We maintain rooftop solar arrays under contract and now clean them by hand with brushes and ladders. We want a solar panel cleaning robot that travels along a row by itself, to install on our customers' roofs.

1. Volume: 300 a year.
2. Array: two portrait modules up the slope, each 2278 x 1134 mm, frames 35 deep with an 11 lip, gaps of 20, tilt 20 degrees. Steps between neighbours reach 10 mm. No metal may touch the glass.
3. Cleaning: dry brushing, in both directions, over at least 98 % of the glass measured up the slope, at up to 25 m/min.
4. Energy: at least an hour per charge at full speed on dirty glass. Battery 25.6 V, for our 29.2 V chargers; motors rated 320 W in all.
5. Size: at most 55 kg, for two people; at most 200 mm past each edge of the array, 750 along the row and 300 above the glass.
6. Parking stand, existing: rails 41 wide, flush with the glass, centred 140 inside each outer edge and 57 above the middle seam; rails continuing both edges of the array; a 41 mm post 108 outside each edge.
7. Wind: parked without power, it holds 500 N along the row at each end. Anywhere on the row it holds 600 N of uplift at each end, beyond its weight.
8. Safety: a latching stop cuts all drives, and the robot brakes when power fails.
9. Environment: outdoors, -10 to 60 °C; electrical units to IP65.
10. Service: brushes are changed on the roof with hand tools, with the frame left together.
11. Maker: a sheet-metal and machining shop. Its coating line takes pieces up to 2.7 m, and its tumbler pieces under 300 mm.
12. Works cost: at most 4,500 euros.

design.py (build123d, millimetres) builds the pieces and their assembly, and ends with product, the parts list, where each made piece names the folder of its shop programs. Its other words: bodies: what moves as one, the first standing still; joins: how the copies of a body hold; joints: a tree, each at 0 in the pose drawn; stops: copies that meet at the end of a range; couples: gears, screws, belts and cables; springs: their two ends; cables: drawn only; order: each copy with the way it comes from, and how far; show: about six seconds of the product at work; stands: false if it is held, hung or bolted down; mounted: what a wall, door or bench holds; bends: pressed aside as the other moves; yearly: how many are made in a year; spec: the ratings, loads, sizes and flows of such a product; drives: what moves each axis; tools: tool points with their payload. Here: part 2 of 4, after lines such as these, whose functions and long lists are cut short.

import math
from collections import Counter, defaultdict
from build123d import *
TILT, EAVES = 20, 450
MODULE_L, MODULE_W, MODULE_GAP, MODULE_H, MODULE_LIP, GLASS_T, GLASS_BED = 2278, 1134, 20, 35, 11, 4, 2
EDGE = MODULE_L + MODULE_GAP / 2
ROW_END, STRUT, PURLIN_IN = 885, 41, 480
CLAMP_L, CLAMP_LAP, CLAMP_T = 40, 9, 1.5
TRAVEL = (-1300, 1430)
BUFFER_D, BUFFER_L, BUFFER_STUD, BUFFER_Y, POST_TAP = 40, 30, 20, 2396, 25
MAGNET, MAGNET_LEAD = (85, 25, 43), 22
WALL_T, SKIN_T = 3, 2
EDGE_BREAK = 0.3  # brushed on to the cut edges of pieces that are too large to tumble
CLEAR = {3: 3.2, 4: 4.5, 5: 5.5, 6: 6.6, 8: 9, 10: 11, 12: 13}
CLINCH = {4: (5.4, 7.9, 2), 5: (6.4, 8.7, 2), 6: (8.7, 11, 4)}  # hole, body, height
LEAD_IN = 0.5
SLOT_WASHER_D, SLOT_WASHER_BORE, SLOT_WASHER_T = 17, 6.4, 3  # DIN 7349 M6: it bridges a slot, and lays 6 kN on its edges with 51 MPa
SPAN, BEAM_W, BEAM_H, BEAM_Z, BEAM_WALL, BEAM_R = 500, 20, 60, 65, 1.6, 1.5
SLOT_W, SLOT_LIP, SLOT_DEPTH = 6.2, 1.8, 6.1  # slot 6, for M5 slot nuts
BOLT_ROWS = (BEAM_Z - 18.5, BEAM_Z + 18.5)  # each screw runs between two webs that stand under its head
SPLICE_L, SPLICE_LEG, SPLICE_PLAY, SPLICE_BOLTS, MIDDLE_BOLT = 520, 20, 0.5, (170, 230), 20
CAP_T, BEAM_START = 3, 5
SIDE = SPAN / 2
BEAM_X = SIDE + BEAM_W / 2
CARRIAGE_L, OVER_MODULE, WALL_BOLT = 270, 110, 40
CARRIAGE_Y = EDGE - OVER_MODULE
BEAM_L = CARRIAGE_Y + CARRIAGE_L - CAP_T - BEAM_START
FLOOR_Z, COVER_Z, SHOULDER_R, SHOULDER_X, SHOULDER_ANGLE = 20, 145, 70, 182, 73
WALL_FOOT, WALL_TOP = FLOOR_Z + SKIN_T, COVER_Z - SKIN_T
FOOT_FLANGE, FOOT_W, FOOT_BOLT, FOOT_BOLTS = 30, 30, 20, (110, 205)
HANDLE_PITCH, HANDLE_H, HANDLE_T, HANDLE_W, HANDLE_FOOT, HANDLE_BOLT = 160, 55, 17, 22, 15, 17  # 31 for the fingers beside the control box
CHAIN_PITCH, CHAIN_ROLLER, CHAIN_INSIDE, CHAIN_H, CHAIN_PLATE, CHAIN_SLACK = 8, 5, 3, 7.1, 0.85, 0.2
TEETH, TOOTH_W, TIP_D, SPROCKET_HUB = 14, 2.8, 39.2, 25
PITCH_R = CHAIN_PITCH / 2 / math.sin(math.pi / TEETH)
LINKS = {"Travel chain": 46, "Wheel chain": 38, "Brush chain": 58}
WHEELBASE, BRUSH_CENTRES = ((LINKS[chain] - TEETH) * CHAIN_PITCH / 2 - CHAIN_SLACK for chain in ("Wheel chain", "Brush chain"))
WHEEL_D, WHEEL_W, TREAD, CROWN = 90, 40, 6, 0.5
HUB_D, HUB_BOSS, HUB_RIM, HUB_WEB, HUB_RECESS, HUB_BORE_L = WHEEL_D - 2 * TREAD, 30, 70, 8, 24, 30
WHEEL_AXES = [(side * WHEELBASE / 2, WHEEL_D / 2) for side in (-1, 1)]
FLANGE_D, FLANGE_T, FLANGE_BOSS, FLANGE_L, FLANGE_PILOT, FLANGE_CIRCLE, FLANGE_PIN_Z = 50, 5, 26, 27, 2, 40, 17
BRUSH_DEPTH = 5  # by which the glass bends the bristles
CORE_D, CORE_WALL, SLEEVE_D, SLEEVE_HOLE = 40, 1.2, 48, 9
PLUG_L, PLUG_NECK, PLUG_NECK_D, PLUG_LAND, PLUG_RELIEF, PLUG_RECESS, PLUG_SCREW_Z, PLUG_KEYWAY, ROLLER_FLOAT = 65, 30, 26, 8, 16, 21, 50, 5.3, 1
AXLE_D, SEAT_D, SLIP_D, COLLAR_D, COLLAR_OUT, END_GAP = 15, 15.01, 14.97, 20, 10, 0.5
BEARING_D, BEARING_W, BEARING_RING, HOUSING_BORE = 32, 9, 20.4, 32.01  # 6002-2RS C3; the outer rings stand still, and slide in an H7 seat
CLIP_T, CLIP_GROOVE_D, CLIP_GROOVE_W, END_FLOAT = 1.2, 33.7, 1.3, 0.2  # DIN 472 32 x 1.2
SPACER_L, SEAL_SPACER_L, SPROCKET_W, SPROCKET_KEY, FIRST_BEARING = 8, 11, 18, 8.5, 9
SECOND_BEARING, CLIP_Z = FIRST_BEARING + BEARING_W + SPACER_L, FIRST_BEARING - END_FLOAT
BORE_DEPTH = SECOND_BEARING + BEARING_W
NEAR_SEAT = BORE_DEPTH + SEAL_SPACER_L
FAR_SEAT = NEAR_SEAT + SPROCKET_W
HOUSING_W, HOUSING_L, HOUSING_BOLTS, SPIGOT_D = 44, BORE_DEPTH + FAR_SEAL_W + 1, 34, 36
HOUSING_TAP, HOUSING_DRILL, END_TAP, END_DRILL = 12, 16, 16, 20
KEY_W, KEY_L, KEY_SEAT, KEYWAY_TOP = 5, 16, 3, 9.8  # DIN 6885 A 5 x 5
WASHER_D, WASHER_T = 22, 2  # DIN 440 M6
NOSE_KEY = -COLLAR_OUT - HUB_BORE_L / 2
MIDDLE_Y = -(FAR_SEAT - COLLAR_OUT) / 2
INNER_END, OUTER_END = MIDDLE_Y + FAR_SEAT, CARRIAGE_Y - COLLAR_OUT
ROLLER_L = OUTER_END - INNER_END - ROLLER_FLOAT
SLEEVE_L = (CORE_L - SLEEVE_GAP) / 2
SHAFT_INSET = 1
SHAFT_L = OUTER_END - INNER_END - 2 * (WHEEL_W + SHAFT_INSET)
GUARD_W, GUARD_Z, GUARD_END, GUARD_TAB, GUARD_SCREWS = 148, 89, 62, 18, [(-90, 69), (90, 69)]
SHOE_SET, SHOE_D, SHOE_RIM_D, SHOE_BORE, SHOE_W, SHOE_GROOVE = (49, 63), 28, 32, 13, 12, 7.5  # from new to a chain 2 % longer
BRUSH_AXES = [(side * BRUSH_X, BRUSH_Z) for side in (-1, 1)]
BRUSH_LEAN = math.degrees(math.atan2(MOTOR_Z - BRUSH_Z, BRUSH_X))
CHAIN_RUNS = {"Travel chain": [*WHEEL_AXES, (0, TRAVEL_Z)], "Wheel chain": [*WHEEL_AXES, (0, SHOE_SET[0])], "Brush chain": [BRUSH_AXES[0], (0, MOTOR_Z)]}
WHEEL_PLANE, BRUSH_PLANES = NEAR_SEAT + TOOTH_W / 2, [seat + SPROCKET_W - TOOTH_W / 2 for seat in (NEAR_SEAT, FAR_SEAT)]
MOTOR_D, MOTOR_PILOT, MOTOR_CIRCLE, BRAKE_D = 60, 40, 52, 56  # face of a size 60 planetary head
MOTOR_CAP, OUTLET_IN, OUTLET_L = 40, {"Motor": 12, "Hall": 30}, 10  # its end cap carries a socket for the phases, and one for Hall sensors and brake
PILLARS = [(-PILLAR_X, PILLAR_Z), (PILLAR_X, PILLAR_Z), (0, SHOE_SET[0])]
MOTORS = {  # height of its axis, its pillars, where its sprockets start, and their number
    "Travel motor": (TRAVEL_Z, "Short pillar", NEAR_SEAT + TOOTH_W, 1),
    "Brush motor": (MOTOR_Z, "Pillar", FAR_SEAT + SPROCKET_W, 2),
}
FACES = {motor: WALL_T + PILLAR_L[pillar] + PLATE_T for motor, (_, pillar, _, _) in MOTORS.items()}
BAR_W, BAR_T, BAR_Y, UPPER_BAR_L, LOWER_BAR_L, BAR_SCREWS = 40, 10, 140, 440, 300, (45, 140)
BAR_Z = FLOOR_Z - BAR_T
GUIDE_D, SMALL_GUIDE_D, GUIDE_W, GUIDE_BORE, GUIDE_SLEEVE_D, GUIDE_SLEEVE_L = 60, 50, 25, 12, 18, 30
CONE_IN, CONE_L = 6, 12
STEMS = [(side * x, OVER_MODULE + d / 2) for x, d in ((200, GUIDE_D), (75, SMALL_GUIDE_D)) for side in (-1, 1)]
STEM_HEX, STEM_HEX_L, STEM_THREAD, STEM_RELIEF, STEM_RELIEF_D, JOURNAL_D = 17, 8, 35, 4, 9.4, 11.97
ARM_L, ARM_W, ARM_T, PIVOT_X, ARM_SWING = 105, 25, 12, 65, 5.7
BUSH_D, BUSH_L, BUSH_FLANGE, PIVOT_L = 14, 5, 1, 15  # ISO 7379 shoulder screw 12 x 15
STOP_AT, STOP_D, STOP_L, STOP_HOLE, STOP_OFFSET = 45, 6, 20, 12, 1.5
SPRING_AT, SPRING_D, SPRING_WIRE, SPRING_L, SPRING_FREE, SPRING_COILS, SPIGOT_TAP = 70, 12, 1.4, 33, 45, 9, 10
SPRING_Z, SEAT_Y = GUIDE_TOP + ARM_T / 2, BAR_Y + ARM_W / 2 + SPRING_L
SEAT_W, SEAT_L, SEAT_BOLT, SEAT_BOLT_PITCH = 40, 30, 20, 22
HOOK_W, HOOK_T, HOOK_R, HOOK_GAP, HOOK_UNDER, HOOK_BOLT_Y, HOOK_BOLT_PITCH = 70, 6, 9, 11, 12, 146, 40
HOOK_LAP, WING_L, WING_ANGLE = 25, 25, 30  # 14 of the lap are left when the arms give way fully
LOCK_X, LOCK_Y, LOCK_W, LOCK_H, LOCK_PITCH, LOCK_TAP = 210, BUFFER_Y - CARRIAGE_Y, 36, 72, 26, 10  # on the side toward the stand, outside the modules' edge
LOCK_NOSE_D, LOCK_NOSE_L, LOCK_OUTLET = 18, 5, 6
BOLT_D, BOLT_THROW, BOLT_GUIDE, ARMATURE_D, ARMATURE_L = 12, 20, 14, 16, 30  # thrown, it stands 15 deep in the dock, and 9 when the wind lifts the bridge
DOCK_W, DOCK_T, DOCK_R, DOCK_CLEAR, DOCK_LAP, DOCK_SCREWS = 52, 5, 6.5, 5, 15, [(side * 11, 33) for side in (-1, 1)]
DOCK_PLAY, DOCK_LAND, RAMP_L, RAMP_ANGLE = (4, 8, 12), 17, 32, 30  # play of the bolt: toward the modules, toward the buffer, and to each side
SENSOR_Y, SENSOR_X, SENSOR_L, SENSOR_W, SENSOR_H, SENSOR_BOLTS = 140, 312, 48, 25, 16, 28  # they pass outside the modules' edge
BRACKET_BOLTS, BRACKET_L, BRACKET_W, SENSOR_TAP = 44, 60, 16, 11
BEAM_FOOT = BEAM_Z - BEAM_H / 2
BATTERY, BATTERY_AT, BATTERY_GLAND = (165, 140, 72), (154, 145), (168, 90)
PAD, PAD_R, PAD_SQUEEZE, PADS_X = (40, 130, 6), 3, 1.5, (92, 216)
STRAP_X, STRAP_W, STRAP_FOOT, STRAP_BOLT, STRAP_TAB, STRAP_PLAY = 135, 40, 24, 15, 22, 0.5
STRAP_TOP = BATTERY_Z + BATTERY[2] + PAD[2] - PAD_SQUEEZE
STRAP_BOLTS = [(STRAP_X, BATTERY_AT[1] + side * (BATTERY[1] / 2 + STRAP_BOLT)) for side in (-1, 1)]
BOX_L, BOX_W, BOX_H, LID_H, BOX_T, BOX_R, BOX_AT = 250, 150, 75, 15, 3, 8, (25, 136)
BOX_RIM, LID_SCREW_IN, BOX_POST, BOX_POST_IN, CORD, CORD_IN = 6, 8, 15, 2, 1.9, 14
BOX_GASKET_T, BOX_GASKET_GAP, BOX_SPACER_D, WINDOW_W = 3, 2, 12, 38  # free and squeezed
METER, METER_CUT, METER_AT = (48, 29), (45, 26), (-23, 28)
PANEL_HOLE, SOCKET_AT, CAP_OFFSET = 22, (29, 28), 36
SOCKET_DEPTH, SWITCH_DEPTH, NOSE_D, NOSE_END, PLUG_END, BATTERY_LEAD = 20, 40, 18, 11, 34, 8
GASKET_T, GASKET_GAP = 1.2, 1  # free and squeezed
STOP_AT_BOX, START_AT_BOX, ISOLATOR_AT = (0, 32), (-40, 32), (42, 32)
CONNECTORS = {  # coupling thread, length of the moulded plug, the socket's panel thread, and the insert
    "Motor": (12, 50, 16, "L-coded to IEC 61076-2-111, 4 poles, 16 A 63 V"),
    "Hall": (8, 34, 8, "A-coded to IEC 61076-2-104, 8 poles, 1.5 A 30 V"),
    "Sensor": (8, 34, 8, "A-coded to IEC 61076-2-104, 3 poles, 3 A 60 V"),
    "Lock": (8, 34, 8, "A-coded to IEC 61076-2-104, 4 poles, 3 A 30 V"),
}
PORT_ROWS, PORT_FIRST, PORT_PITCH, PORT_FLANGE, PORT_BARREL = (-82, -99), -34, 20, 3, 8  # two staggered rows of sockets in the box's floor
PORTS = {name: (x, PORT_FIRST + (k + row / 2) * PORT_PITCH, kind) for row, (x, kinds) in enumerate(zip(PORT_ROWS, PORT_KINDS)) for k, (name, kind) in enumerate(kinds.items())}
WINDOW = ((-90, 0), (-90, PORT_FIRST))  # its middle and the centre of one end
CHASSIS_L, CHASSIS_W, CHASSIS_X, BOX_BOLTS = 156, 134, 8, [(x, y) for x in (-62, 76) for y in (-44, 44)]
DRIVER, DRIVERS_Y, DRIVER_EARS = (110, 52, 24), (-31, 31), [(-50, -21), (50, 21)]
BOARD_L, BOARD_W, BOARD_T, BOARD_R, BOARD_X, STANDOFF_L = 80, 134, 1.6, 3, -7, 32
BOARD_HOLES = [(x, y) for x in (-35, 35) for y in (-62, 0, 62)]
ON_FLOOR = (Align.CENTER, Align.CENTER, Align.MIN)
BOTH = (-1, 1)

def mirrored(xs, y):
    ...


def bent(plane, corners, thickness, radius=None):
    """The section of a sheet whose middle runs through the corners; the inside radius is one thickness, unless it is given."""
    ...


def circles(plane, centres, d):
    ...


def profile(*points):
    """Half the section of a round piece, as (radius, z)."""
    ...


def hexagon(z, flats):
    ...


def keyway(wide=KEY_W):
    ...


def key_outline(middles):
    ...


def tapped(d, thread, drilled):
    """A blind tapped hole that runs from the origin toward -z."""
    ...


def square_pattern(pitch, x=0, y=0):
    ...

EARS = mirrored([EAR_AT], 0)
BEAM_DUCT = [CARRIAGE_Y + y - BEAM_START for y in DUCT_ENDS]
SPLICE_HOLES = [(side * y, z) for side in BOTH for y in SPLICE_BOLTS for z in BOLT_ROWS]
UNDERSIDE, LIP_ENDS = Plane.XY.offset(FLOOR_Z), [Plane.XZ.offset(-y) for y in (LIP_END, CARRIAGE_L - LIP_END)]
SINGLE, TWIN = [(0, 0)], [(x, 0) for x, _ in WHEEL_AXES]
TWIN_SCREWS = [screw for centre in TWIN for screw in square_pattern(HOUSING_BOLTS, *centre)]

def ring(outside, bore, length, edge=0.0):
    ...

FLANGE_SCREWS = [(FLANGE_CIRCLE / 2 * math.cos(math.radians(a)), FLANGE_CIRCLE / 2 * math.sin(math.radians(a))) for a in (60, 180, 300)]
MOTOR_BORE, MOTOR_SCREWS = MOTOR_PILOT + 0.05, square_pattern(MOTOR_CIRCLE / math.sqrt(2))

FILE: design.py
def make_chain_shoe():
    """Stands inside a wheel chain and lifts its upper run; its pillar is clamped in a slot of the wall, and is set with a long 4 mm key between the tyres."""
    with BuildPart() as shoe:
        Cylinder(SHOE_RIM_D / 2, SHOE_W)
        with Locations((0, 0, -SHOE_GROOVE / 2)):
            add(ring(SHOE_RIM_D, SHOE_D, SHOE_GROOVE), mode=Mode.SUBTRACT)
        Hole(SHOE_BORE / 2)
    return shoe.part


def make_gearmotor(head, motor, brake=0):
    """Planetary head, flange, brushless motor with its two keyed sockets, and the brake if it has one; the face lies at z = 0."""
    end = head + motor
    with BuildPart() as case:
        revolve(profile((0, -3), (MOTOR_PILOT / 2 - LEAD_IN, -3), (MOTOR_PILOT / 2, LEAD_IN - 3), (MOTOR_PILOT / 2, 0), (MOTOR_D / 2, 0), (MOTOR_D / 2, head), (MOTOR_D / 2 - 1.5, head),
                        (MOTOR_D / 2 - 1.5, end - MOTOR_CAP), (MOTOR_D / 2, end - MOTOR_CAP), (MOTOR_D / 2, end - 2), (MOTOR_D / 2 - 2, end), (0, end)), Axis.Z)
        with BuildSketch(Plane.XY.offset(head - 8)):
            RectangleRounded(MOTOR_D + 1, MOTOR_D + 1, 8)
        extrude(amount=16)
        if brake:
            extrude(circles(Plane.XY.offset(end), [(0, 0)], BRAKE_D), brake)
            chamfer(case.edges().group_by(Axis.Z)[-1], 2)
        for kind, z in OUTLET_IN.items():
            extrude(circles(Plane.YZ, [(0, end - z)], CONNECTORS[kind][0]), -MOTOR_D / 2 - OUTLET_L)
        extrude(circles(Plane.XY.offset(-3), [(0, 0)], COLLAR_D + 0.06), 28, mode=Mode.SUBTRACT)
        extrude(circles(Plane.XY, MOTOR_SCREWS, 5), 10, mode=Mode.SUBTRACT)
    return case.part


def make_lead_plug(kind):
    """Its coupling nut screws onto a socket's nose; z runs from the nose's root."""
    thread, end, _, _ = CONNECTORS[kind]
    bore = thread / 2
    with BuildPart() as plug:
        revolve(profile((bore, 2), (bore + 1.5, 2), (bore + 1.5, 15), (bore + 0.5, 16), (bore + 0.5, end - 8), (bore - 1.5, end), (0, end), (0, OUTLET_L), (bore, OUTLET_L)), Axis.Z)
    return plug.part


def make_lead_socket(kind):
    thread, _, panel, _ = CONNECTORS[kind]
    bore, barrel, flange, nose = thread / 2, panel / 2, panel / 2 + 1.5, PORT_FLANGE + OUTLET_L
    with BuildPart() as socket:
        revolve(profile((0, -PORT_BARREL), (barrel, -PORT_BARREL), (barrel, 0), (flange, 0), (flange, PORT_FLANGE), (bore, PORT_FLANGE), (bore, nose), (0, nose)), Axis.Z)
    return socket.part


MOTOR_TIPS = {motor: start - count * SPROCKET_W + END_GAP - FACES[motor] for motor, (_, _, start, count) in MOTORS.items()}


def make_motor_shaft(motor):
    _, _, start, count = MOTORS[motor]
    tip, shoulder = MOTOR_TIPS[motor], start - FACES[motor]
    with BuildPart() as shaft:
        revolve(profile((0, tip), (SLIP_D / 2 - LEAD_IN, tip), (SLIP_D / 2, tip + LEAD_IN), (SLIP_D / 2, shoulder), (COLLAR_D / 2, shoulder), (COLLAR_D / 2, 25), (0, 25)), Axis.Z)
        extrude(key_outline([shoulder - SPROCKET_KEY - k * SPROCKET_W for k in range(count)]), KEY_W, mode=Mode.SUBTRACT)
        extrude(circles(Plane.XY.offset(tip), [(0, 0)], 6), END_TAP, mode=Mode.SUBTRACT)
    return shaft.part


def make_sprocket():
    """Its teeth stand at z = 0; their flanks are drawn straight"""
    seat = CHAIN_ROLLER / 2 + 0.25
    with BuildPart() as sprocket:
        with BuildSketch():
            Circle(TIP_D / 2)
            with PolarLocations(PITCH_R, TEETH):
                Circle(seat, mode=Mode.SUBTRACT)
                Polygon(*[(x, side * (2 * seat + x) / math.sqrt(3)) for x, side in ((-seat / 2, 1), (-seat / 2, -1), (seat, -1), (seat, 1))], align=None, mode=Mode.SUBTRACT)
        extrude(amount=TOOTH_W)
        Cylinder(SPROCKET_HUB / 2, SPROCKET_W, align=ON_FLOOR)
        Hole(AXLE_D / 2)
        extrude(keyway(), SPROCKET_W, mode=Mode.SUBTRACT)
    return sprocket.part


def chain_pins(centres, links):
    """The pins of a chain that runs anticlockwise round equal wheels; count is the way along it, in links."""
    wheels = [Vector(c) for c in centres]
    spans = [b - a for a, b in zip(wheels, wheels[1:] + wheels[:1])]
    pitch, tooth = sum(span.length for span in spans) / (links - TEETH), 360 / TEETH
    angle = math.degrees(math.atan2(-spans[-1].X, spans[-1].Y))
    pins, count = [], angle / tooth
    for wheel, before, span in zip(wheels, spans[-1:] + spans, spans):
        wrap = before.get_angle(span)
        leaves = count + wrap / tooth
        ends = leaves + span.length / pitch
        for k in range(math.ceil(count), math.ceil(ends)):
            pins += [wheel + Vector(PITCH_R, 0).rotate(Axis.Z, angle + (min(k, leaves) - count) * tooth) + span.normalized() * max(k - leaves, 0) * pitch]
        angle, count = angle + wrap, ends
    return pins


def make_chain(piece):
    """Rollers, inner plates and outer plates, drawn as one solid"""
    pins = chain_pins(CHAIN_RUNS[piece], LINKS[piece])
    links = list(zip(pins, pins[1:] + pins[:1]))
    with BuildPart() as chain:
        extrude(circles(Plane.XY, pins, CHAIN_ROLLER), CHAIN_INSIDE / 2, both=True)
        for outer in (0, 1):
            with BuildSketch() as plates:
                for a, b in links[outer::2]:
                    SlotCenterPoint((a + b) / 2, b, CHAIN_H)
            for side in BOTH:
                extrude(Pos(0, 0, side * (CHAIN_INSIDE / 2 + outer * CHAIN_PLATE)) * plates.sketch, CHAIN_PLATE, dir=(0, 0, side))
    return chain.part


# ---------------------------------------------------------------- guides, hooks, locks and sensors

HOOK_SCREWS = mirrored([HOOK_BOLT_PITCH / 2], HOOK_BOLT_Y)
BAR_TAPS = mirrored(BAR_SCREWS, BAR_Y) + HOOK_SCREWS
PIVOTS = mirrored([PIVOT_X], BAR_Y)
STOP_PINS = mirrored([PIVOT_X + STOP_AT], BAR_Y + STOP_OFFSET)


def guide_bar(length, *holes):
    with BuildPart() as bar:
        with Locations((0, BAR_Y, BAR_Z)):
            Box(length, BAR_W, BAR_T, align=ON_FLOOR)
        chamfer(bar.edges(), EDGE_BREAK)
        for centres, d in ((BAR_TAPS, 6), *holes):
            extrude(circles(Plane.XY.offset(BAR_Z), centres, d), BAR_T, mode=Mode.SUBTRACT)
    return bar.part


def make_upper_guide_bar():
    return guide_bar(UPPER_BAR_L, (STEMS, 12))


def make_lower_guide_bar():
    return guide_bar(LOWER_BAR_L, (PIVOTS, 10), (STOP_PINS, STOP_D))


JOURNAL_L = GUIDE_SLEEVE_L - END_GAP


def make_guide_stem():
    """Its M12 thread sets the roller's height; the hexagon holds it while the locknut is drawn."""
    top, relief, journal = STEM_HEX_L + STEM_THREAD, STEM_HEX_L + STEM_RELIEF, JOURNAL_D / 2
    with BuildPart() as stem:
        revolve(profile((0, -JOURNAL_L), (journal - LEAD_IN, -JOURNAL_L), (journal, LEAD_IN - JOURNAL_L), (journal, 0), (journal, STEM_HEX_L), (STEM_RELIEF_D / 2, STEM_HEX_L),
                        (STEM_RELIEF_D / 2, relief), (6, relief), (6, top - 1.2), (4.8, top), (0, top)), Axis.Z)
        extrude(hexagon(0, STEM_HEX), STEM_HEX_L)
        with Locations(Pos(0, 0, -JOURNAL_L) * Rot(180, 0, 0)):
            add(tapped(6, END_TAP, END_DRILL), mode=Mode.SUBTRACT)
    return stem.part


def make_guide_roller(d, coned=False):
    """The cone under a large one rides down over the module's frame as the robot is set on the row, and swings its arm out."""
    with BuildPart() as roller:
        with Locations((0, 0, -GUIDE_SLEEVE_L / 2)):
            Cylinder(d / 2, GUIDE_W)
            fillet(roller.edges().filter_by(GeomType.CIRCLE).sort_by(Axis.Z)[coned:], 2.5)
            if coned:
                with Locations((0, 0, -(GUIDE_W + CONE_L) / 2)):
                    Cone(d / 2 - CONE_IN, d / 2, CONE_L)
                    Cylinder(14, CONE_L, mode=Mode.SUBTRACT)
            with Locations((0, 0, GUIDE_W / 2), (0, 0, -GUIDE_W / 2)):
                Cylinder(14, 3, mode=Mode.SUBTRACT)
            Cylinder(GUIDE_SLEEVE_D / 2 + 0.03, GUIDE_W, mode=Mode.SUBTRACT)
            Cylinder(GUIDE_SLEEVE_D / 2 + 2.03, 16.06, mode=Mode.SUBTRACT)
    return roller.part


def make_guide_sleeve():
    """The inner rings and distance sleeve of a guide roller's bearings."""
    with BuildPart() as sleeve:
        with Locations((0, 0, -GUIDE_SLEEVE_L / 2)):
            Cylinder(GUIDE_SLEEVE_D / 2, GUIDE_SLEEVE_L)
            Cylinder(GUIDE_SLEEVE_D / 2 + 2, 16)
        Hole(GUIDE_BORE / 2)
    return sleeve.part


def guide_arm_blank():
    with BuildPart() as arm:
        with BuildSketch():
            with Locations((ARM_L / 2, 0)):
                SlotCenterToCenter(ARM_L, ARM_W)
            for x, d in ((0, BUSH_D), (STOP_AT, STOP_HOLE), (ARM_L, 10)):
                with Locations((x, 0)):
                    Circle(d / 2, mode=Mode.SUBTRACT)
        extrude(amount=ARM_T / 2, both=True)
    return arm.part


def make_guide_arm():
    with BuildPart() as arm:
        add(guide_arm_blank())
        with Locations(Pos(SPRING_AT, ARM_W / 2, 0) * Rot(-90, 0, 0)):
            add(tapped(5, SPIGOT_TAP, SPIGOT_TAP + 4), mode=Mode.SUBTRACT)
    return arm.part


def make_arm_bush():
    with BuildPart() as bush:
        Cylinder(BUSH_D / 2 + 0.02, BUSH_L, align=(Align.CENTER, Align.CENTER, Align.MAX))
        Cylinder(10, BUSH_FLANGE, align=ON_FLOOR)
        Hole(GUIDE_BORE / 2 + 0.03)
    return bush.part


def make_arm_spring():
    return ring(SPRING_D, SPRING_D - 2 * SPRING_WIRE, SPRING_L)


def make_spring_seat():
    middle = WALL_T / 2
    with BuildPart() as seat:
        extrude(bent(Plane.YZ, [(middle, SPRING_Z - 10), (middle, FLOOR_Z - middle), (SEAT_L, FLOOR_Z - middle)], WALL_T), SEAT_W / 2, both=True)
        extrude(circles(Plane.XZ, [(0, SPRING_Z)], CLEAR[5]), -WALL_T, mode=Mode.SUBTRACT)
        extrude(circles(UNDERSIDE, mirrored([SEAT_BOLT_PITCH / 2], SEAT_BOLT), CLEAR[5]), -WALL_T, mode=Mode.SUBTRACT)
    return seat.part


def make_hook():
    """Reaches under the module's frame, or the stand's edge rail, without touching it, so that wind can't lift the bridge; its wings lead it under a module that lies lower."""
    y, top, toe = OVER_MODULE + HOOK_GAP + HOOK_T / 2, BAR_Z - HOOK_T / 2, -MODULE_H - HOOK_UNDER - HOOK_T / 2
    tip, root = OVER_MODULE - HOOK_LAP, HOOK_W / 2 + HOOK_T
    reach, low = root + WING_L * math.cos(math.radians(WING_ANGLE)), toe - WING_L * math.sin(math.radians(WING_ANGLE))
    with BuildPart() as hook:
        extrude(bent(Plane.YZ, [(BAR_Y + BAR_W / 2, top), (y, top), (y, toe), (tip, toe)], HOOK_T, HOOK_R), HOOK_W / 2, both=True)
        extrude(bent(Plane.XZ.offset(-tip), [(-reach, low), (-root, toe), (root, toe), (reach, low)], HOOK_T, HOOK_R), HOOK_LAP, dir=(0, 1, 0))
        extrude(circles(Plane.XY.offset(BAR_Z), HOOK_SCREWS, CLEAR[6]), -HOOK_T, mode=Mode.SUBTRACT)
    return hook.part


LOCK_SCREWS = square_pattern(LOCK_PITCH)


def make_parking_lock():
    """A solenoid with a nose that guides its bolt. Its coil and the spring that throws the bolt aren't drawn"""
    with BuildPart() as lock:
        with BuildSketch():
            RectangleRounded(LOCK_W, LOCK_W, 4)
        extrude(amount=LOCK_H)
        chamfer(lock.edges().group_by(Axis.Z)[-1], 1.5)
        extrude(circles(Plane.XY.offset(LOCK_H), SINGLE, 9), LOCK_OUTLET)
        extrude(circles(Plane.XY, SINGLE, LOCK_NOSE_D), -LOCK_NOSE_L)
        chamfer(lock.edges().group_by(Axis.Z)[0], LEAD_IN)
        extrude(circles(Plane.XY.offset(-LOCK_NOSE_L), SINGLE, BOLT_D + 0.1), LOCK_NOSE_L + BOLT_GUIDE, mode=Mode.SUBTRACT)
        extrude(circles(Plane.XY.offset(BOLT_GUIDE), SINGLE, ARMATURE_D + 0.1), BOLT_THROW + ARMATURE_L, mode=Mode.SUBTRACT)
        extrude(circles(Plane.XY, LOCK_SCREWS, 4), LOCK_TAP, mode=Mode.SUBTRACT)
    return lock.part


def make_parking_bolt():
    """Drawn in, as it is while the robot works."""
    tip, bolt, armature, step = -LOCK_NOSE_L, BOLT_D / 2, ARMATURE_D / 2, BOLT_GUIDE + BOLT_THROW
    with BuildPart() as part:
        revolve(profile((0, tip), (bolt - 1, tip), (bolt, tip + 1), (bolt, step), (armature, step), (armature, step + ARMATURE_L), (0, step + ARMATURE_L)), Axis.Z)
    return part.part


def make_dock():
    """A C on the stand's post, behind the buffer. The bolt drops into the window of its lower jaw, or rides up the ramp to it if it is already out;
    the upper jaw laps the beam, so that wind can't rock the bolt out. x runs from the post's face."""
    beam = -DOCK_T - BUFFER_L
    bolt, (back, ahead, aside) = beam - SIDE - BEAM_W + LOCK_X, DOCK_PLAY
    catch, web = bolt - BOLT_D / 2 - back, -DOCK_T / 2
    low, high = WALL_FOOT - LOCK_NOSE_L - DOCK_CLEAR - DOCK_T / 2, BEAM_Z + BEAM_H / 2 + DOCK_CLEAR + DOCK_T / 2
    knee = catch - DOCK_LAND
    toe = (knee - RAMP_L * math.cos(math.radians(RAMP_ANGLE)), low - RAMP_L * math.sin(math.radians(RAMP_ANGLE)))
    with BuildPart() as dock:
        extrude(bent(Plane.XZ, [toe, (knee, low), (web, low), (web, high), (beam - DOCK_LAP, high)], DOCK_T, DOCK_R), DOCK_W / 2, both=True)
        with BuildSketch(Plane.XY.offset(low)):
            with Locations((catch, 0)):
                RectangleRounded(back + BOLT_D + ahead, BOLT_D + 2 * aside, 3, align=(Align.MIN, Align.CENTER))
        extrude(amount=DOCK_T, both=True, mode=Mode.SUBTRACT)
        extrude(circles(Plane.YZ, DOCK_SCREWS, CLEAR[6]), -DOCK_T, mode=Mode.SUBTRACT)
        extrude(circles(Plane.YZ, [(0, BEAM_Z)], CLEAR[8]), -DOCK_T, mode=Mode.SUBTRACT)
    return dock.part


SENSOR_SCREWS = [(SENSOR_X - BEAM_X + side * SENSOR_BOLTS / 2, 0) for side in BOTH]
BRACKET_SCREWS = [(0, side * BRACKET_BOLTS / 2) for side in BOTH]


def make_sensor_bracket():
    with BuildPart() as bracket:
        with BuildSketch() as outline:
            with BuildLine():
                tip = SENSOR_X - BEAM_X + SENSOR_L / 2
                Polyline((-BRACKET_W / 2, 0), (-BRACKET_W / 2, BRACKET_L / 2), (BRACKET_W / 2, BRACKET_L / 2), (SENSOR_X - BEAM_X, SENSOR_W / 2), (tip, SENSOR_W / 2), (tip, 0))
                mirror(about=Plane.XZ)
            make_face()
            fillet(outline.vertices(), 3)
        extrude(amount=WALL_T, dir=(0, 0, -1))
        extrude(circles(Plane.XY, BRACKET_SCREWS, CLEAR[5]), -WALL_T, mode=Mode.SUBTRACT)
        extrude(circles(Plane.XY, SENSOR_SCREWS, CLEAR[4]), -WALL_T, mode=Mode.SUBTRACT)
    return bracket.part


def make_sensor():
    with BuildPart() as sensor:
        with BuildSketch():
            with Locations((SENSOR_X - BEAM_X, 0)):
                RectangleRounded(SENSOR_L, SENSOR_W, 3)
        extrude(amount=-SENSOR_H)
        chamfer(sensor.edges().group_by(Axis.Z)[0], 1.5)
        extrude(circles(Plane.XY, SENSOR_SCREWS, 4), -SENSOR_TAP, mode=Mode.SUBTRACT)
    return sensor.part


def make_slot_nut():
    with BuildPart() as nut:
        Box(11.5, 15, 4, align=ON_FLOOR)
        Hole(2.5)
    return nut.part


def make_handle():
    """A bow of oval section, counterbored for two M6 screws."""
    x, top = HANDLE_PITCH / 2, HANDLE_H - HANDLE_T / 2
    with BuildPart() as handle:
        with BuildLine(Plane.XZ):
            FilletPolyline((-x, 0), (-x, top), (x, top), (x, 0), radius=20)
        with BuildSketch():
            with Locations((-x, 0)):
                SlotOverall(HANDLE_W, HANDLE_T, rotation=90)
        sweep()
        extrude(circles(Plane.XY, mirrored([x], 0), CLEAR[6]), HANDLE_FOOT, mode=Mode.SUBTRACT)
        extrude(circles(Plane.XY.offset(HANDLE_FOOT), mirrored([x], 0), 11), HANDLE_H, mode=Mode.SUBTRACT)
    return handle.part


# ---------------------------------------------------------------- battery and control box

BATTERY_SOCKET = (BATTERY_GLAND[0] - BATTERY_AT[0], BATTERY_GLAND[1] - BATTERY_AT[1])


def make_battery():
    with BuildPart() as battery:
        Box(*BATTERY, align=ON_FLOOR)
        fillet(battery.edges(), 4)
        with Locations((*BATTERY_SOCKET, BATTERY[2])):
            Cylinder(NOSE_D / 2, NOSE_END, align=ON_FLOOR)
    return battery.part


def make_battery_pad():
    with BuildPart() as pad:
        with BuildSketch():
            RectangleRounded(PAD[0], PAD[1], PAD_R)
        extrude(amount=PAD[2])
    return pad.part


def make_battery_strap():
    """A cross: its legs hold the pack down, and the tabs on its arms hold it along the row."""
    y, foot, top = BATTERY[1] / 2 + STRAP_PLAY + SKIN_T / 2, WALL_FOOT + SKIN_T / 2, STRAP_TOP + SKIN_T / 2
    toe = BATTERY[1] / 2 + STRAP_FOOT
    left, right = (BATTERY_AT[0] - STRAP_X + side * (BATTERY[0] / 2 + STRAP_PLAY + SKIN_T / 2) for side in BOTH)
    with BuildPart() as strap:
        extrude(bent(Plane.YZ, [(-toe, foot), (-y, foot), (-y, top), (y, top), (y, foot), (toe, foot)], SKIN_T), STRAP_W / 2, both=True)
        extrude(bent(Plane.XZ, [(left, top - STRAP_TAB), (left, top), (right, top), (right, top - STRAP_TAB)], SKIN_T), STRAP_W / 2, both=True)
        extrude(circles(Plane.XY.offset(WALL_FOOT), [(0, y - BATTERY_AT[1]) for _, y in STRAP_BOLTS], CLEAR[5]), SKIN_T, mode=Mode.SUBTRACT)
    return strap.part


BASE_H = BOX_H - LID_H
LID_SCREWS = [(a * (BOX_L / 2 - LID_SCREW_IN), b * (BOX_W / 2 - LID_SCREW_IN)) for a in BOTH for b in BOTH]


def box_outline(z, inset):
    with BuildSketch(Plane.XY.offset(z)) as outline:
        RectangleRounded(BOX_L - 2 * inset, BOX_W - 2 * inset, BOX_R - inset)
    return outline.sketch


def box_posts(z):
    with BuildSketch(Plane.XY.offset(z)) as posts:
        with GridLocations(BOX_L - BOX_POST - 2 * BOX_POST_IN, BOX_W - BOX_POST - 2 * BOX_POST_IN, 2, 2):
            RectangleRounded(BOX_POST, BOX_POST, 4)
    return posts.sketch


def cord_band(z, wide):
    """The way of the lid's seal, which leaves the screws outside."""
    with BuildSketch() as middle:
        Rectangle(BOX_L - BOX_RIM, BOX_W - 2 * CORD_IN)
        Rectangle(BOX_L - 2 * CORD_IN, BOX_W - BOX_RIM)
        fillet(middle.vertices(), 4)
    with BuildSketch(Plane.XY.offset(z)) as band:
        offset(middle.sketch, wide / 2, mode=Mode.ADD)
        offset(middle.sketch, -wide / 2, mode=Mode.SUBTRACT)
    return band.sketch


GASKET_SIZE, GASKET_R, GASKET_HOLE = (BOX_L - 2 * BOX_RIM, BOX_W - 2 * BOX_RIM), 5, BOX_SPACER_D + 0.5


def make_box_gasket():
    """Soft closed-cell EPDM; seals round the window in the cover and round the four spacers that set its squeeze."""
    with BuildPart() as gasket:
        with BuildSketch():
            RectangleRounded(*GASKET_SIZE, GASKET_R)
            SlotCenterPoint(*WINDOW, WINDOW_W, mode=Mode.SUBTRACT)
        extrude(amount=BOX_GASKET_T)
        extrude(circles(Plane.XY, BOX_BOLTS, GASKET_HOLE), BOX_GASKET_T, mode=Mode.SUBTRACT)
    return gasket.part


def make_control_box():
    """A stock IP67 enclosure, with its openings milled."""
    with BuildPart() as box:
        extrude(box_outline(0, 0), BASE_H)
        extrude(box_outline(BOX_T, BOX_T), BASE_H - BOX_T - BOX_RIM, mode=Mode.SUBTRACT)
        extrude(box_outline(BOX_T, BOX_RIM), BASE_H, mode=Mode.SUBTRACT)
        extrude(box_posts(BOX_T), BASE_H - BOX_T)
        extrude(cord_band(BASE_H, CORD + 0.5), -0.8 * CORD, mode=Mode.SUBTRACT)
        extrude(circles(Plane.XY.offset(BASE_H), LID_SCREWS, 4), -12, mode=Mode.SUBTRACT)
        extrude(circles(Plane.XY, BOX_BOLTS, CLEAR[5]), BOX_T, mode=Mode.SUBTRACT)
        for x, y, kind in PORTS.values():
            extrude(circles(Plane.XY, [(x, y)], CONNECTORS[kind][2] + 0.2), BOX_T, mode=Mode.SUBTRACT)
        with BuildSketch(Plane.YZ.offset(-BOX_L / 2)):
            with Locations(METER_AT):
                Rectangle(METER_CUT[0] + 0.4, METER_CUT[1] + 0.4)
            with Locations(SOCKET_AT):
                Circle(PANEL_HOLE / 2 + 0.15)
        extrude(amount=BOX_T, mode=Mode.SUBTRACT)
        extrude(circles(Plane.YZ.offset(BOX_L / 2), [STOP_AT_BOX, START_AT_BOX, ISOLATOR_AT], PANEL_HOLE + 0.3), -BOX_T, mode=Mode.SUBTRACT)
    return box.part


def make_box_lid():
    with BuildPart() as lid:
        extrude(box_outline(0, 0), LID_H)
        fillet(lid.edges().group_by(Axis.Z)[-1], 4)
        extrude(box_outline(0, BOX_RIM), LID_H - BOX_T, mode=Mode.SUBTRACT)
        extrude(box_posts(0), LID_H - BOX_T)
        with Locations(*[(x, y, LID_H) for x, y in LID_SCREWS]):
            CounterBoreHole(CLEAR[4] / 2, 4.5, LID_H - 8)
    return lid.part


def make_lid_seal():
    with BuildPart() as seal:
        extrude(cord_band(0, CORD), CORD)
        fillet(seal.faces().filter_by(Plane.XY).edges(), 0.45 * CORD)
    return seal.part


STANDOFFS = [(BOARD_X + x, y) for x, y in BOARD_HOLES]
DRIVER_STUDS = [(x, middle + y) for middle in DRIVERS_Y for x, y in DRIVER_EARS]


def make_chassis():
    """Carries the drivers and the board, and spreads the drivers' heat."""
    with BuildPart() as chassis:
        with BuildSketch():
            with Locations((CHASSIS_X, 0)):
                RectangleRounded(CHASSIS_L, CHASSIS_W, 3)
            for centres, d in ((BOX_BOLTS, CLEAR[5]), (STANDOFFS, 4.2), (DRIVER_STUDS, 4)):
                with Locations(*centres):
                    Circle(d / 2, mode=Mode.SUBTRACT)
        extrude(amount=SKIN_T)
    return chassis.part


def make_controller_board():
    with BuildPart() as board:
        with BuildSketch():
            RectangleRounded(BOARD_L, BOARD_W, BOARD_R)
            with Locations(*BOARD_HOLES):
                Circle(CLEAR[3] / 2, mode=Mode.SUBTRACT)
        extrude(amount=BOARD_T)
    return board.part


def make_driver():
    """A base plate, a finned case, and a block of keyed sockets at each end."""
    length, width, height = DRIVER
    with BuildPart() as driver:
        Box(length, width, 3, align=ON_FLOOR)
        Box(length - 24, width, height, align=ON_FLOOR)
        Box(length, 30, height, align=ON_FLOOR)
        with Locations((0, 0, height)), GridLocations(0, 6, 1, 8):
            Box(length - 34, 3, 8, mode=Mode.SUBTRACT)
        extrude(circles(Plane.XY, DRIVER_EARS, CLEAR[4]), 3, mode=Mode.SUBTRACT)
    return driver.part


DISPLAY, DISPLAY_Z, METER_DEPTH, METER_BARB = (40, 20, 0.8), 1, 16, 0.7

def make_meter():
    """Snaps into the box's wall by a barb on each end wall; the bezel's lip holds the display."""
    end, catch = METER_CUT[0] / 2, -BOX_T - GASKET_GAP
    with BuildPart() as meter:
        Box(*METER, 2.4, align=ON_FLOOR)
        Box(*METER_CUT, METER_DEPTH, align=(Align.CENTER, Align.CENTER, Align.MAX))
        with BuildSketch(Plane.XZ):
            Polygon((end, catch), (end, catch - 4), (end + METER_BARB, catch), align=None)
            mirror(about=Plane.YZ)
        extrude(amount=5, both=True)
        with Locations(*[(side * (end - 2), 0, -1) for side in BOTH]):
            Box(1.6, METER_CUT[1], METER_DEPTH, align=(Align.CENTER, Align.CENTER, Align.MAX), mode=Mode.SUBTRACT)
        with Locations((0, 0, DISPLAY_Z)):
            Box(*DISPLAY, align=ON_FLOOR, mode=Mode.SUBTRACT)
            Box(DISPLAY[0] - 2, DISPLAY[1] - 2, 2, align=ON_FLOOR, mode=Mode.SUBTRACT)
    return meter.part


def make_meter_display():
    with BuildPart() as display:
        Box(*DISPLAY, align=ON_FLOOR)
    return display.part


def make_meter_seal():
    with BuildPart() as seal:
        with BuildSketch():
            Rectangle(*METER)
            Rectangle(*METER_CUT, mode=Mode.SUBTRACT)
        extrude(amount=GASKET_T)
    return seal.part


def panel_part(depth, *head):
    """A part for a 22 mm panel hole; head is its outline in front of the panel, as (radius, z)."""
    r = PANEL_HOLE / 2
    with BuildPart() as part:
        revolve(profile((0, -depth), (r - 1.5, -depth), (r - 1.5, -12), (r, -12), (r, 0), *head, (0, head[-1][1])), Axis.Z)
    return part.part


def make_socket():
    return panel_part(SOCKET_DEPTH, (13.5, 0), (13.5, 3), (NOSE_D / 2, 3), (NOSE_D / 2, NOSE_END))


def make_stop_button():
    return panel_part(SWITCH_DEPTH, (15, 0), (15, 8), (9, 8), (9, 16), (20, 16), (20, 21), (16, 25), (8, 27))


def make_start_button():
    return panel_part(SWITCH_DEPTH, (14, 0), (14, 2), (13, 3), (9, 3), (9, 5))


def make_isolator():
    with BuildPart() as isolator:
        add(panel_part(SWITCH_DEPTH, (14, 0), (14, 6), (11, 6), (11, 9)))
        with BuildSketch(Plane.XY.offset(9)):
            SlotOverall(26, 7)
        extrude(amount=12)
    return isolator.part


def make_plug():
    """The two-core lead runs through it to the socket's contacts."""
    with BuildPart() as plug:
        revolve(profile((NOSE_D / 2, 3), (11.5, 3), (11.5, 14), (9, 15), (9, 24), (6, PLUG_END), (BATTERY_LEAD / 2, PLUG_END), (BATTERY_LEAD / 2, NOSE_END),
                        (NOSE_D / 2, NOSE_END)), Axis.Z)
    return plug.part


def make_socket_cap():
    """A ring under the socket's flange, a tether, and the cap at its end."""
    with BuildPart() as cap:
        with BuildSketch():
            Circle(13.5)
            Rectangle(CAP_OFFSET, 4, align=(Align.MIN, Align.CENTER))
            Circle(PANEL_HOLE / 2, mode=Mode.SUBTRACT)
        extrude(amount=GASKET_T)
        with Locations((CAP_OFFSET, 0, 0)):
            Cylinder(NOSE_D / 2 + 1.5, 10, align=ON_FLOOR)
            Cylinder(NOSE_D / 2, 8, align=ON_FLOOR, mode=Mode.SUBTRACT)
    return cap.part


# ---------------------------------------------------------------- standard parts

def make_screw(standard, d, length):
    head, high, key = {"ISO4762": {4: (7, 4, 3), 5: (8.5, 5, 4), 6: (10, 6, 5)}, "ISO7380": {4: (7.6, 2.2, 2.5), 5: (9.5, 2.75, 3), 6: (10.5, 3.3, 4)},
                       "ISO7045": {3: (5.6, 2.4, 2), 4: (8, 3.1, 2.5)}}[standard][d]
    crown = [(head / 2, 0.9 * high), (0.45 * head, high)] if standard == "ISO4762" else [(head / 2, 0.2 * high), (0.42 * head, 0.6 * high), (0.27 * head, high)]
    with BuildPart() as screw:
        revolve(profile((0, -length), (0.4 * d, -length), (d / 2, 0.1 * d - length), (d / 2, 0), (head / 2, 0), *crown, (0, high)), Axis.Z)
        extrude(hexagon(high, key), -0.55 * high, mode=Mode.SUBTRACT)
    return screw.part


def make_shoulder_screw(length):
    with BuildPart() as screw:
        revolve(profile((0, -length - 16), (4, -length - 16), (5, -length - 15), (5, -length), (JOURNAL_D / 2, -length), (JOURNAL_D / 2, 0), (9, 0), (9, 8), (8, 9), (0, 9)), Axis.Z)
        extrude(hexagon(9, 6), -5, mode=Mode.SUBTRACT)
    return screw.part


def make_nut(d, flats, high, collar=0.0):
    with BuildPart() as nut:
        extrude(hexagon(0, flats), high)
        if collar:
            Cylinder(0.47 * flats, high + collar, align=ON_FLOOR)
        Hole(d / 2)
    return nut.part


def make_clinch_nut(d):
    shank, body, high = CLINCH[d]
    with BuildPart() as nut:
        revolve(profile((d / 2, -0.9), (shank / 2, -0.9), (shank / 2, 0), (body / 2, 0), (body / 2, high), (d / 2, high)), Axis.Z)
    return nut.part


BLIND_NUT_L, BLIND_NUT_TAP = 10, 8.5


def make_blind_nut():
    shank, body, high = CLINCH[5]
    with BuildPart() as nut:
        revolve(profile((2.5, -0.9), (shank / 2 + 0.02, -0.9), (shank / 2 + 0.02, 0), (body / 2, 0), (body / 2, high), (3.5, high), (3.5, BLIND_NUT_L), (0, BLIND_NUT_L), (0, BLIND_NUT_TAP),
                        (2.5, BLIND_NUT_TAP)), Axis.Z)
    return nut.part


def make_pin(d, length):
    with BuildPart() as pin:
        Cylinder(d / 2, length, align=ON_FLOOR)
        chamfer(pin.edges().filter_by(GeomType.CIRCLE).sort_by(Axis.Z)[-1], 0.1 * d)
    return pin.part


def make_spring_pin(d, length):
    """As it sits in its hole; it is sold 0.4 larger, and has a slit"""
    return ring(d + 0.04, 0.6 * d, length, 0.3)


def make_key():
    with BuildPart() as key:
        extrude(key_outline([0]), KEY_W)
    return key.part


def make_circlip():
    with BuildPart() as clip:
        add(ring(CLIP_GROOVE_D, 27.5, CLIP_T))
        Box(BEARING_D, 6, 2 * CLIP_T, align=(Align.MIN, Align.CENTER, Align.CENTER), mode=Mode.SUBTRACT)
    return clip.part


def make_lip_seal(d, wide):
    outer, lip, shell = d / 2 + 0.025, COLLAR_D / 2, 0.2 * wide
    with BuildPart() as seal:
        revolve(profile((lip + 1, 0), (outer, 0), (outer, wide), (outer - shell, wide), (outer - shell, shell), (lip + 2.2, shell), (lip + 2, 4 * shell), (lip, 4 * shell),
                        (lip, 3.2 * shell), (lip + 1, 2 * shell)), Axis.Z)
    return seal.part


def make_grommet(hole, bore, wall, rim, run=0):
    """Split, so that it goes on after the leads; run is the length between the centres of an oval one. The split isn't drawn"""
    with BuildPart() as grommet:
        for wide, z, high, mode in ((rim, -1.2, 1.2, Mode.ADD), (hole, 0, wall, Mode.ADD), (rim, wall, 1.2, Mode.ADD), (bore, -1.2, wall + 2.4, Mode.SUBTRACT)):
            with BuildSketch(Plane.XY.offset(z)):
                SlotCenterToCenter(run, wide) if run else Circle(wide / 2)
            extrude(amount=high, mode=mode)
    return grommet.part


def make_gland():
    thread, flats, dome, high, bore = 16, 19, 21.2, 25, 10
    with BuildPart() as gland:
        revolve(profile((0, -8), (thread / 2, -8), (thread / 2, 5.5), (dome / 2, 5.5), (dome / 2, high - 6), (0.4 * flats, high), (0, high)), Axis.Z)
        extrude(hexagon(0, flats), 3.5)
        Hole(bore / 2)
    return gland.part


# ---------------------------------------------------------------- the array that it works on

SLOPE = Pos(0, 0, EAVES + EDGE * math.sin(math.radians(TILT))) * Rot(TILT, 0, 0)
BEARERS = (TRAVEL[0] - SIDE - BEAM_W - BUFFER_L - STRUT / 2, ROW_END - 100, TRAVEL[1] + SIDE + BEAM_W + BUFFER_L + DOCK_T + STRUT / 2)
POSTS = {side: [SLOPE * Pos(x - side * STRUT / 2, y * BUFFER_Y, 0) * Rot(0, 0, 90 - 90 * side) for y in BOTH] for side, x in zip(BOTH, BEARERS[::2])}  # on their faces, +x into the post
POST_HOLES = [post * Pos(0, 0, BEAM_Z) * Rot(0, 90, 0) for side in BOTH for post in POSTS[side]]


def module_band(outer, inner, depth):
    """What lies between two distances from a module's edge."""
    with BuildPart() as band:
        with BuildSketch():
            Rectangle(MODULE_W - 2 * outer, MODULE_L - 2 * outer)
            if inner:
                Rectangle(MODULE_W - 2 * inner, MODULE_L - 2 * inner, mode=Mode.SUBTRACT)
        extrude(amount=-depth)
    return band.part


def make_rack():
    """Purlins with the modules' clamps, on three bearers with legs; past the last module, rails flush with the glass make the parking stand."""
    first, middle, last = BEARERS
    level, track, half = -MODULE_H - STRUT / 2, OUTER_END - WHEEL_W / 2, STRUT / 2
    purlins, tracks, start = [side * y for side in BOTH for y in (PURLIN_IN, EDGE - PURLIN_IN)], (-track, INNER_END + WHEEL_W / 2, track), ROW_END + 5
    with BuildPart() as rack:
        with Locations(SLOPE):
            with Locations(*[((first + last) / 2, y, level) for y in purlins]):
                Box(last - first, STRUT, STRUT)
            for k, sides in enumerate(((-1,), BOTH, (1,))):
                with Locations(*[(ROW_END + MODULE_GAP / 2 - k * (MODULE_W + MODULE_GAP), y, 0) for y in purlins]):
                    Box(MODULE_GAP - 1, CLAMP_L, MODULE_H, align=(Align.CENTER, Align.CENTER, Align.MAX))
                    with Locations(*[(side * (CLAMP_LAP + 0.5), 0, 0) for side in (0, *sides)]):
                        Box(MODULE_GAP - 1, CLAMP_L, CLAMP_T, align=ON_FLOOR)
            with Locations((first, 0, level), (last, 0, level)):
                Box(STRUT, 2 * BUFFER_Y + STRUT, STRUT)
            with Locations((middle, 0, level)):
                Box(STRUT, 2 * track + STRUT, STRUT)
            with Locations(*[(x, side * BUFFER_Y, -MODULE_H) for x in (first, last) for side in BOTH]):
                Box(STRUT, STRUT, MODULE_H + BEAM_Z + BUFFER_D / 2, align=ON_FLOOR)
            # A rail under the wheels of each carriage and under the upper pair at the middle
            with Locations(*[(start, y, -MODULE_H / 2) for y in (*tracks, half - EDGE, EDGE - half)]):
                Box(last + half - start, STRUT, MODULE_H, align=(Align.MIN, Align.CENTER, Align.CENTER))
            with Locations(*[(middle, y, level) for y in tracks]):
                Box(200, STRUT, STRUT, align=(Align.MIN, Align.CENTER, Align.CENTER))
            with Locations(*[(start + STRUT, side * (track + EDGE - half) / 2, -MODULE_H) for side in BOTH]):
                Box(STRUT, EDGE - half - track, MODULE_H - 2 * BRUSH_DEPTH, align=ON_FLOOR)
        for x in BEARERS:
            for y in (-track + 100, track - 100):
                top = (SLOPE * Pos(x, y, level)).position
                with Locations((top.X, top.Y, 0)):
                    Box(STRUT, STRUT, top.Z, align=ON_FLOOR)
                    Box(140, 60, 6, align=ON_FLOOR)
        for spot in POST_HOLES:
            extrude(circles(Plane(spot), SINGLE, 8), POST_TAP, mode=Mode.SUBTRACT)
        for post in POSTS[1]:
            extrude(circles(Plane(post * Plane.YZ.location), DOCK_SCREWS, CLEAR[6]), STRUT, mode=Mode.SUBTRACT)
    return rack.part


def make_magnet():
    """A potted magnet on its stand; the row-end sensor passes 8 above it."""
    with BuildPart() as magnet:
        Box(*MAGNET, align=ON_FLOOR)
        chamfer(magnet.edges().group_by(Axis.Z)[-1], 2)
    return magnet.part


def make_buffer():
    with BuildPart() as buffer:
        Cylinder(BUFFER_D / 2, BUFFER_L, align=ON_FLOOR)
        fillet(buffer.edges().sort_by(Axis.Z)[-1], 5)
        extrude(circles(Plane.XY, SINGLE, 8), -BUFFER_STUD)
    return buffer.part


# ---------------------------------------------------------------- where each copy stands, in the order of assembly

UPPER = SLOPE * Pos(0, CARRIAGE_Y, 0)
LOWER = SLOPE * Rot(0, 0, 180) * Pos(0, CARRIAGE_Y, 0)
MIDDLE = SLOPE * Pos(0, MIDDLE_Y, 0)
BOX = LOWER * Pos(*BOX_AT, COVER_Z + BOX_GASKET_GAP)
END = Pos(0, CARRIAGE_L, 0) * Rot(0, 0, 180)
DOWN, TO_Y, TO_BACK = Rot(180, 0, 0), Rot(-90, 0, 0), Rot(90, 0, 0)  # each turns a piece's +z that way
TO_X = {1: Rot(0, 90, 0), -1: Rot(0, -90, 0)}
UP, UNDER = (0, 0, 1), (0, 0, -1)

places, bodies, joins, joints, couples, stops, springs = defaultdict(list), {"array": [], "bridge": []}, [], [], [], [], []


def point(frame, *xyz):
    return tuple(round(v, 4) for v in (frame * Pos(*xyz)).position)


def way(frame, xyz):
    return tuple(round(v, 7) for v in (frame * Pos(*xyz)).position - frame.position)


def fit(piece, spots, come=UP, travel=40, body="bridge", **joined):
    """One step: copies that come from one side of their own, and how each is joined to what is there."""
    spots = spots if isinstance(spots, list) else [spots]
    names = [f"{piece}-{len(places[piece]) + k + 1}" for k in range(len(spots))]
    places[piece] += spots
    bodies.setdefault(body, []).extend(names)
    joins.extend([name, other, how] for how, other in joined.items() for name in names)
    return {"put": names, "from": way(spots[0], come), "travel": travel}


def last(piece):
    return f"{piece}-{len(places[piece])}"


def together(*parts):
    """The parts of one bought unit go in as one."""
    return {**parts[0], "put": [name for part in parts for name in part["put"]]}


def laid_in(step):
    """The lid's cord is laid round its groove."""
    return {"put": step["put"], "in_place": "wound"}


def group(name, steps, frame, come, travel):
    return [{"group": name, "steps": steps}, {"put": ["@" + name], "from": way(frame, come), "travel": travel}]


def hinge(name, frame, **more):
    joints.append({"name": name, "type": "hinge", "on": "bridge", "moves": name, "at": point(frame, 0, 0, 0), "axis": way(frame, UP), **more})


def on_level(frame, centres, z, turn=Rot()):
    return [frame * Pos(x, y, z) * turn for x, y in centres]


def on_wall(frame, centres, y, turn=TO_Y):
    return [frame * Pos(x, y, z) * turn for x, z in centres]


def on_side(frame, side, centres, x, facing):
    return [frame * Pos(side * x, y, z) * TO_X[side * facing] for y, z in centres]


def axle_frame(frame, x, z, y=0):
    """Along an axle; all keyways face the same way."""
    return frame * Pos(x, y, z) * TO_Y * Rot(0, 0, 180 * (frame is LOWER))


def along(frame, z):
    return frame * Pos(0, 0, z)


def clamp_screws(piece, spots):
    """The screws that hold a setting, each on a thick washer."""
    return [fit("Slot washer", spots, travel=10), fit(piece, [along(spot, SLOT_WASHER_T) for spot in spots], travel=25)]


def bearing(frame, body):
    return together(fit("Bearing outer ring", frame, UNDER, 40), fit("Bearing inner ring", frame, body=body))


def axle_unit(wall, axes, kinds, names):
    """A housing with its one or two axles, built on the bench and screwed to the wall. An axle is pressed in against a mandrel on the far inner ring, so the balls carry none of it."""
    frames, twin = [axle_frame(wall, *axis) for axis in axes], len(axes) > 1
    piece = "Twin housing" if twin else "Bearing housing"
    spot = wall * Pos(0, 0, axes[0][1]) * TO_Y * Rot(0, 0, 180) if twin else frames[0] * Rot(0, 0, math.copysign(BRUSH_LEAN, axes[0][0]))
    steps = [fit(piece, spot)]
    seat = last(piece)
    for frame, kind, body in zip(frames, kinds, names):
        steps += [bearing(along(frame, SECOND_BEARING), body)]
        rings = [last("Bearing inner ring")]
        steps += [fit("Short spacer", along(frame, FIRST_BEARING + BEARING_W), UNDER, 30, body), bearing(along(frame, FIRST_BEARING), body)]
        rings += [last("Bearing inner ring")]
        # The circlip is closed with pliers and springs out into its groove
        steps += [fit("Circlip", along(frame, CLIP_Z - CLIP_T), UNDER, 12, snap=seat), fit("Lip seal", frame, UNDER, 10, press=seat), fit(kind, frame, UNDER, 100, body),
                  fit("Far lip seal", along(frame, HOUSING_L) * DOWN, UNDER, 62, press=seat), fit("Seal spacer", along(frame, BORE_DEPTH), travel=62, body=body, press=last(kind))]
        joins.extend([ring, last(kind), "press"] for ring in rings)
    screws = [fit("Housing screw", on_level(spot, TWIN_SCREWS, 0, DOWN), travel=15)] if twin else clamp_screws("Height screw", on_level(spot, EARS, 0, DOWN))
    return group(f"axle unit {seat}", steps, spot, UP, 45) + screws


def axle_units(wall, kinds, names):
    """The two wheel axles, then each brush axle."""
    steps = axle_unit(wall, WHEEL_AXES, kinds[:2], names[:2])
    for axis, kind, body in zip(BRUSH_AXES, kinds[2:], names[2:]):
        steps += axle_unit(wall, [axis], [kind], [body])
    return steps


def key(frame, z, body):
    return fit("Key", along(frame, z), (1, 0, 0), 5, body)


def end_screw(frame, body="bridge"):
    return [fit("End washer", frame, travel=12, body=body), fit("End screw", along(frame, WASHER_T), travel=22, body=body)]


sprockets = {}


def sprocket(frame, z, body, tag, teeth_out=False):
    spot, come = (along(frame, z + SPROCKET_W) * DOWN, UNDER) if teeth_out else (along(frame, z), UP)
    steps = [key(frame, z + SPROCKET_KEY, body), fit("Sprocket", spot, come, 55, body)]
    sprockets[tag] = body, last("Sprocket")
    return steps


def chain(piece, wall, y, *tags, turn=0):
    """It is threaded round its sprockets, each of which follows the one before, and closed with its connecting link."""
    step = fit(piece, wall * Pos(0, y, 0) * Rot(0, 0, turn) * TO_BACK)
    for driver, follower in zip(tags, tags[1:]):
        couples.append({"follows": sprockets[follower][0], "drive": sprockets[driver][0], "between": [sprockets[follower][1], sprockets[driver][1]], "belt": last(piece)})
    return {"put": step["put"], "in_place": "threaded"}


def pillars(wall, piece, spots, shoe):
    """The last one may carry a shoe for the wheel chain."""
    steps = [fit(piece, on_wall(wall, spots, WALL_T, TO_Y * Rot(0, 0, 30)), travel=100), *clamp_screws("Plate screw", on_wall(wall, spots, 0, TO_BACK))]
    return steps + [fit("Chain shoe", on_wall(wall, spots[-1:], WHEEL_PLANE), travel=55, press=last(piece))] if shoe else steps


def wheel(frame, body):
    """frame: on the axle's shoulder, +z toward its end."""
    steps = [fit("Wheel hub", frame, body=body)]
    steps += [fit("Tyre", frame, travel=45, body=body, overmould=last("Wheel hub"))]  # moulded in place, not slid on
    return [key(frame, HUB_BORE_L / 2, body), *group(f"wheel {len(places['Tyre'])}", steps, frame, UP, 35), *end_screw(along(frame, HUB_BORE_L), body)]


def nose(frame):
    return along(frame, -COLLAR_OUT) * DOWN


def side_nuts(frame, y, plate):
    return [fit("M6 clinch nut", on_side(frame, side, [(y, z) for z in BOLT_ROWS], SIDE - WALL_T, -1), travel=5, press=plate) for side in BOTH]


def frame_screws(frame, y, x=SIDE + BEAM_W):
    return [fit("Frame screw", on_side(frame, side, [(y, z) for z in BOLT_ROWS], x, 1)) for side in BOTH]


def wall_nuts(frame, wall):
    return [*side_nuts(frame, WALL_BOLT, wall), fit("M4 clinch nut", on_level(frame, mirrored(FOOT_BOLTS, FOOT_BOLT), WALL_FOOT + WALL_T), travel=5, press=wall)]


LINES, BRUSHES = ("upper drive shaft", "lower drive shaft"), ("left brush", "right brush")  # at -x and at +x


def middle_support():
    steps = [fit("Middle plate", MIDDLE), *side_nuts(MIDDLE, MIDDLE_BOLT - MIDDLE_Y, "Middle plate-1"), *axle_units(MIDDLE, ["Through axle"] * 4, LINES + BRUSHES)]
    for axis, body in zip(WHEEL_AXES + BRUSH_AXES, LINES + BRUSHES):
        frame = axle_frame(MIDDLE, *axis)
        hinge(body, frame)
        if body in LINES:
            steps += sprocket(frame, NEAR_SEAT, body, "middle " + body)
        else:
            steps += [fit("Long spacer", along(frame, NEAR_SEAT), travel=55, body=body), key(frame, NOSE_KEY, body), key(frame, FAR_SEAT + HUB_BORE_L / 2, body)]
    steps += [*pillars(MIDDLE, "Short pillar", PILLARS[-1:], True), chain("Wheel chain", MIDDLE, WHEEL_PLANE, "middle lower drive shaft", "middle upper drive shaft")]
    guard = [fit("Chain guard", MIDDLE), fit("M4 clinch nut", on_wall(MIDDLE, GUARD_SCREWS, WALL_T + SKIN_T), travel=5, press="Chain guard-1")]
    steps += [*group("chain guard", guard, MIDDLE, UP, 80), fit("Sheet screw", on_wall(MIDDLE, GUARD_SCREWS, 0, TO_BACK), travel=12)]
    for axis, body in zip(WHEEL_AXES, LINES):
        frame = axle_frame(MIDDLE, *axis)
        steps += wheel(nose(frame), body) + wheel(along(frame, FAR_SEAT), body)
    return steps


def beams():
    steps = []
    for side in BOTH:
        for half, carriage in ((1, UPPER), (-1, LOWER)):
            frame = carriage * Pos(side * half * BEAM_X, BEAM_START - CARRIAGE_Y, BEAM_Z) * TO_Y * Rot(0, 0, 90 - 90 * side * half)
            beam = [fit("Beam", frame)]
            if carriage is UPPER:
                beam += [fit("Slot nut", UPPER * Pos(side * BEAM_X, SENSOR_Y + y, BEAM_FOOT + SLOT_LIP), (0, 1, 0), CARRIAGE_L) for _, y in BRACKET_SCREWS]
            beam += [fit("Beam cap", along(frame, BEAM_L), travel=12, press=last("Beam"))]
            if side > 0:
                beam += [fit("Duct grommet", frame * Pos(-BEAM_W / 2, 0, sum(BEAM_DUCT) / 2) * TO_X[1], UNDER, 6)]
            steps += group(f"beam {len(places['Beam'])}", beam, frame, (1, 0, 0), 30)
    for side in BOTH:
        outside = SIDE + BEAM_W + SKIN_T
        steps += [fit("Splice", SLOPE * Pos(side * (SIDE + BEAM_W), 0, BEAM_Z) * Rot(0, 90 - 90 * side, 0) * Pos(0, 0, -BEAM_Z), (1, 0, 0), 25),
                  fit("Frame screw", on_side(SLOPE, side, SPLICE_HOLES, outside, 1)), fit("Splice nut", on_side(SLOPE, side, SPLICE_HOLES, SIDE, -1), travel=10)]
    return steps + frame_screws(SLOPE, MIDDLE_BOLT, SIDE + BEAM_W + SKIN_T)


def roller(x, z, carriage, body):
    """It is slid on the middle nose, and lies in the cradles of the frame's jig. Its outer plug stays drawn back until the drive wall is on, and is then pushed home by its screw.

    Returns the steps, how that plug is drawn back, and the step for its screw.
    """
    half = 1 if carriage is UPPER else -1
    frame = SLOPE * Pos(x, half * INNER_END - ROLLER_FLOAT * (half < 0), z) * (TO_Y if half > 0 else TO_BACK)  # it rests on the collar at its downhill end
    steps, screws = [fit("Brush core", along(frame, PLUG_NECK), body=body)], []
    for end in (frame, along(frame, ROLLER_L) * DOWN):
        steps += [together(*[fit(piece, along(end, PLUG_NECK), UNDER, SLEEVE_L + 10, body) for piece in ("Brush sleeve", "Bristles")]), fit("Brush plug", end, UNDER, PLUG_L, body)]
        screws += [fit("Plug screw", end * Pos(0, -CORE_D / 2, PLUG_SCREW_Z) * TO_BACK, travel=50, body=body)]
    return group(f"roller {len(places['Brush core'])}", steps + screws[:1], frame, UP, 35), (last("Brush plug"), way(frame, (0, 0, -PLUG_NECK))), screws[1]


def shaft(carriage, body):
    """Returns the steps for the shaft, and for the screws of its far flange; until they are in, that end lies in a cradle of the frame's jig."""
    x, z = WHEEL_AXES[0]
    frame = axle_frame(carriage, x, z, INNER_END + WHEEL_W - CARRIAGE_Y)
    ends = (frame, along(frame, SHAFT_L + 2 * SHAFT_INSET) * DOWN)
    steps = [fit("Shaft", along(frame, SHAFT_INSET), body=body)]
    for end in ends:
        steps += [fit("Shaft flange", end, UNDER, 30, body)]
        steps += [fit("Shaft pin", end * Pos(0, -FLANGE_BOSS / 2, FLANGE_PIN_Z) * TO_Y, travel=30, body=body, press=last("Shaft flange"))]
    near, far = (fit("Flange screw", on_level(end, FLANGE_SCREWS, FLANGE_T), travel=40, body=body) for end in ends)
    return [*group(f"shaft {len(places['Shaft'])}", steps, frame, UP, 10), near], far
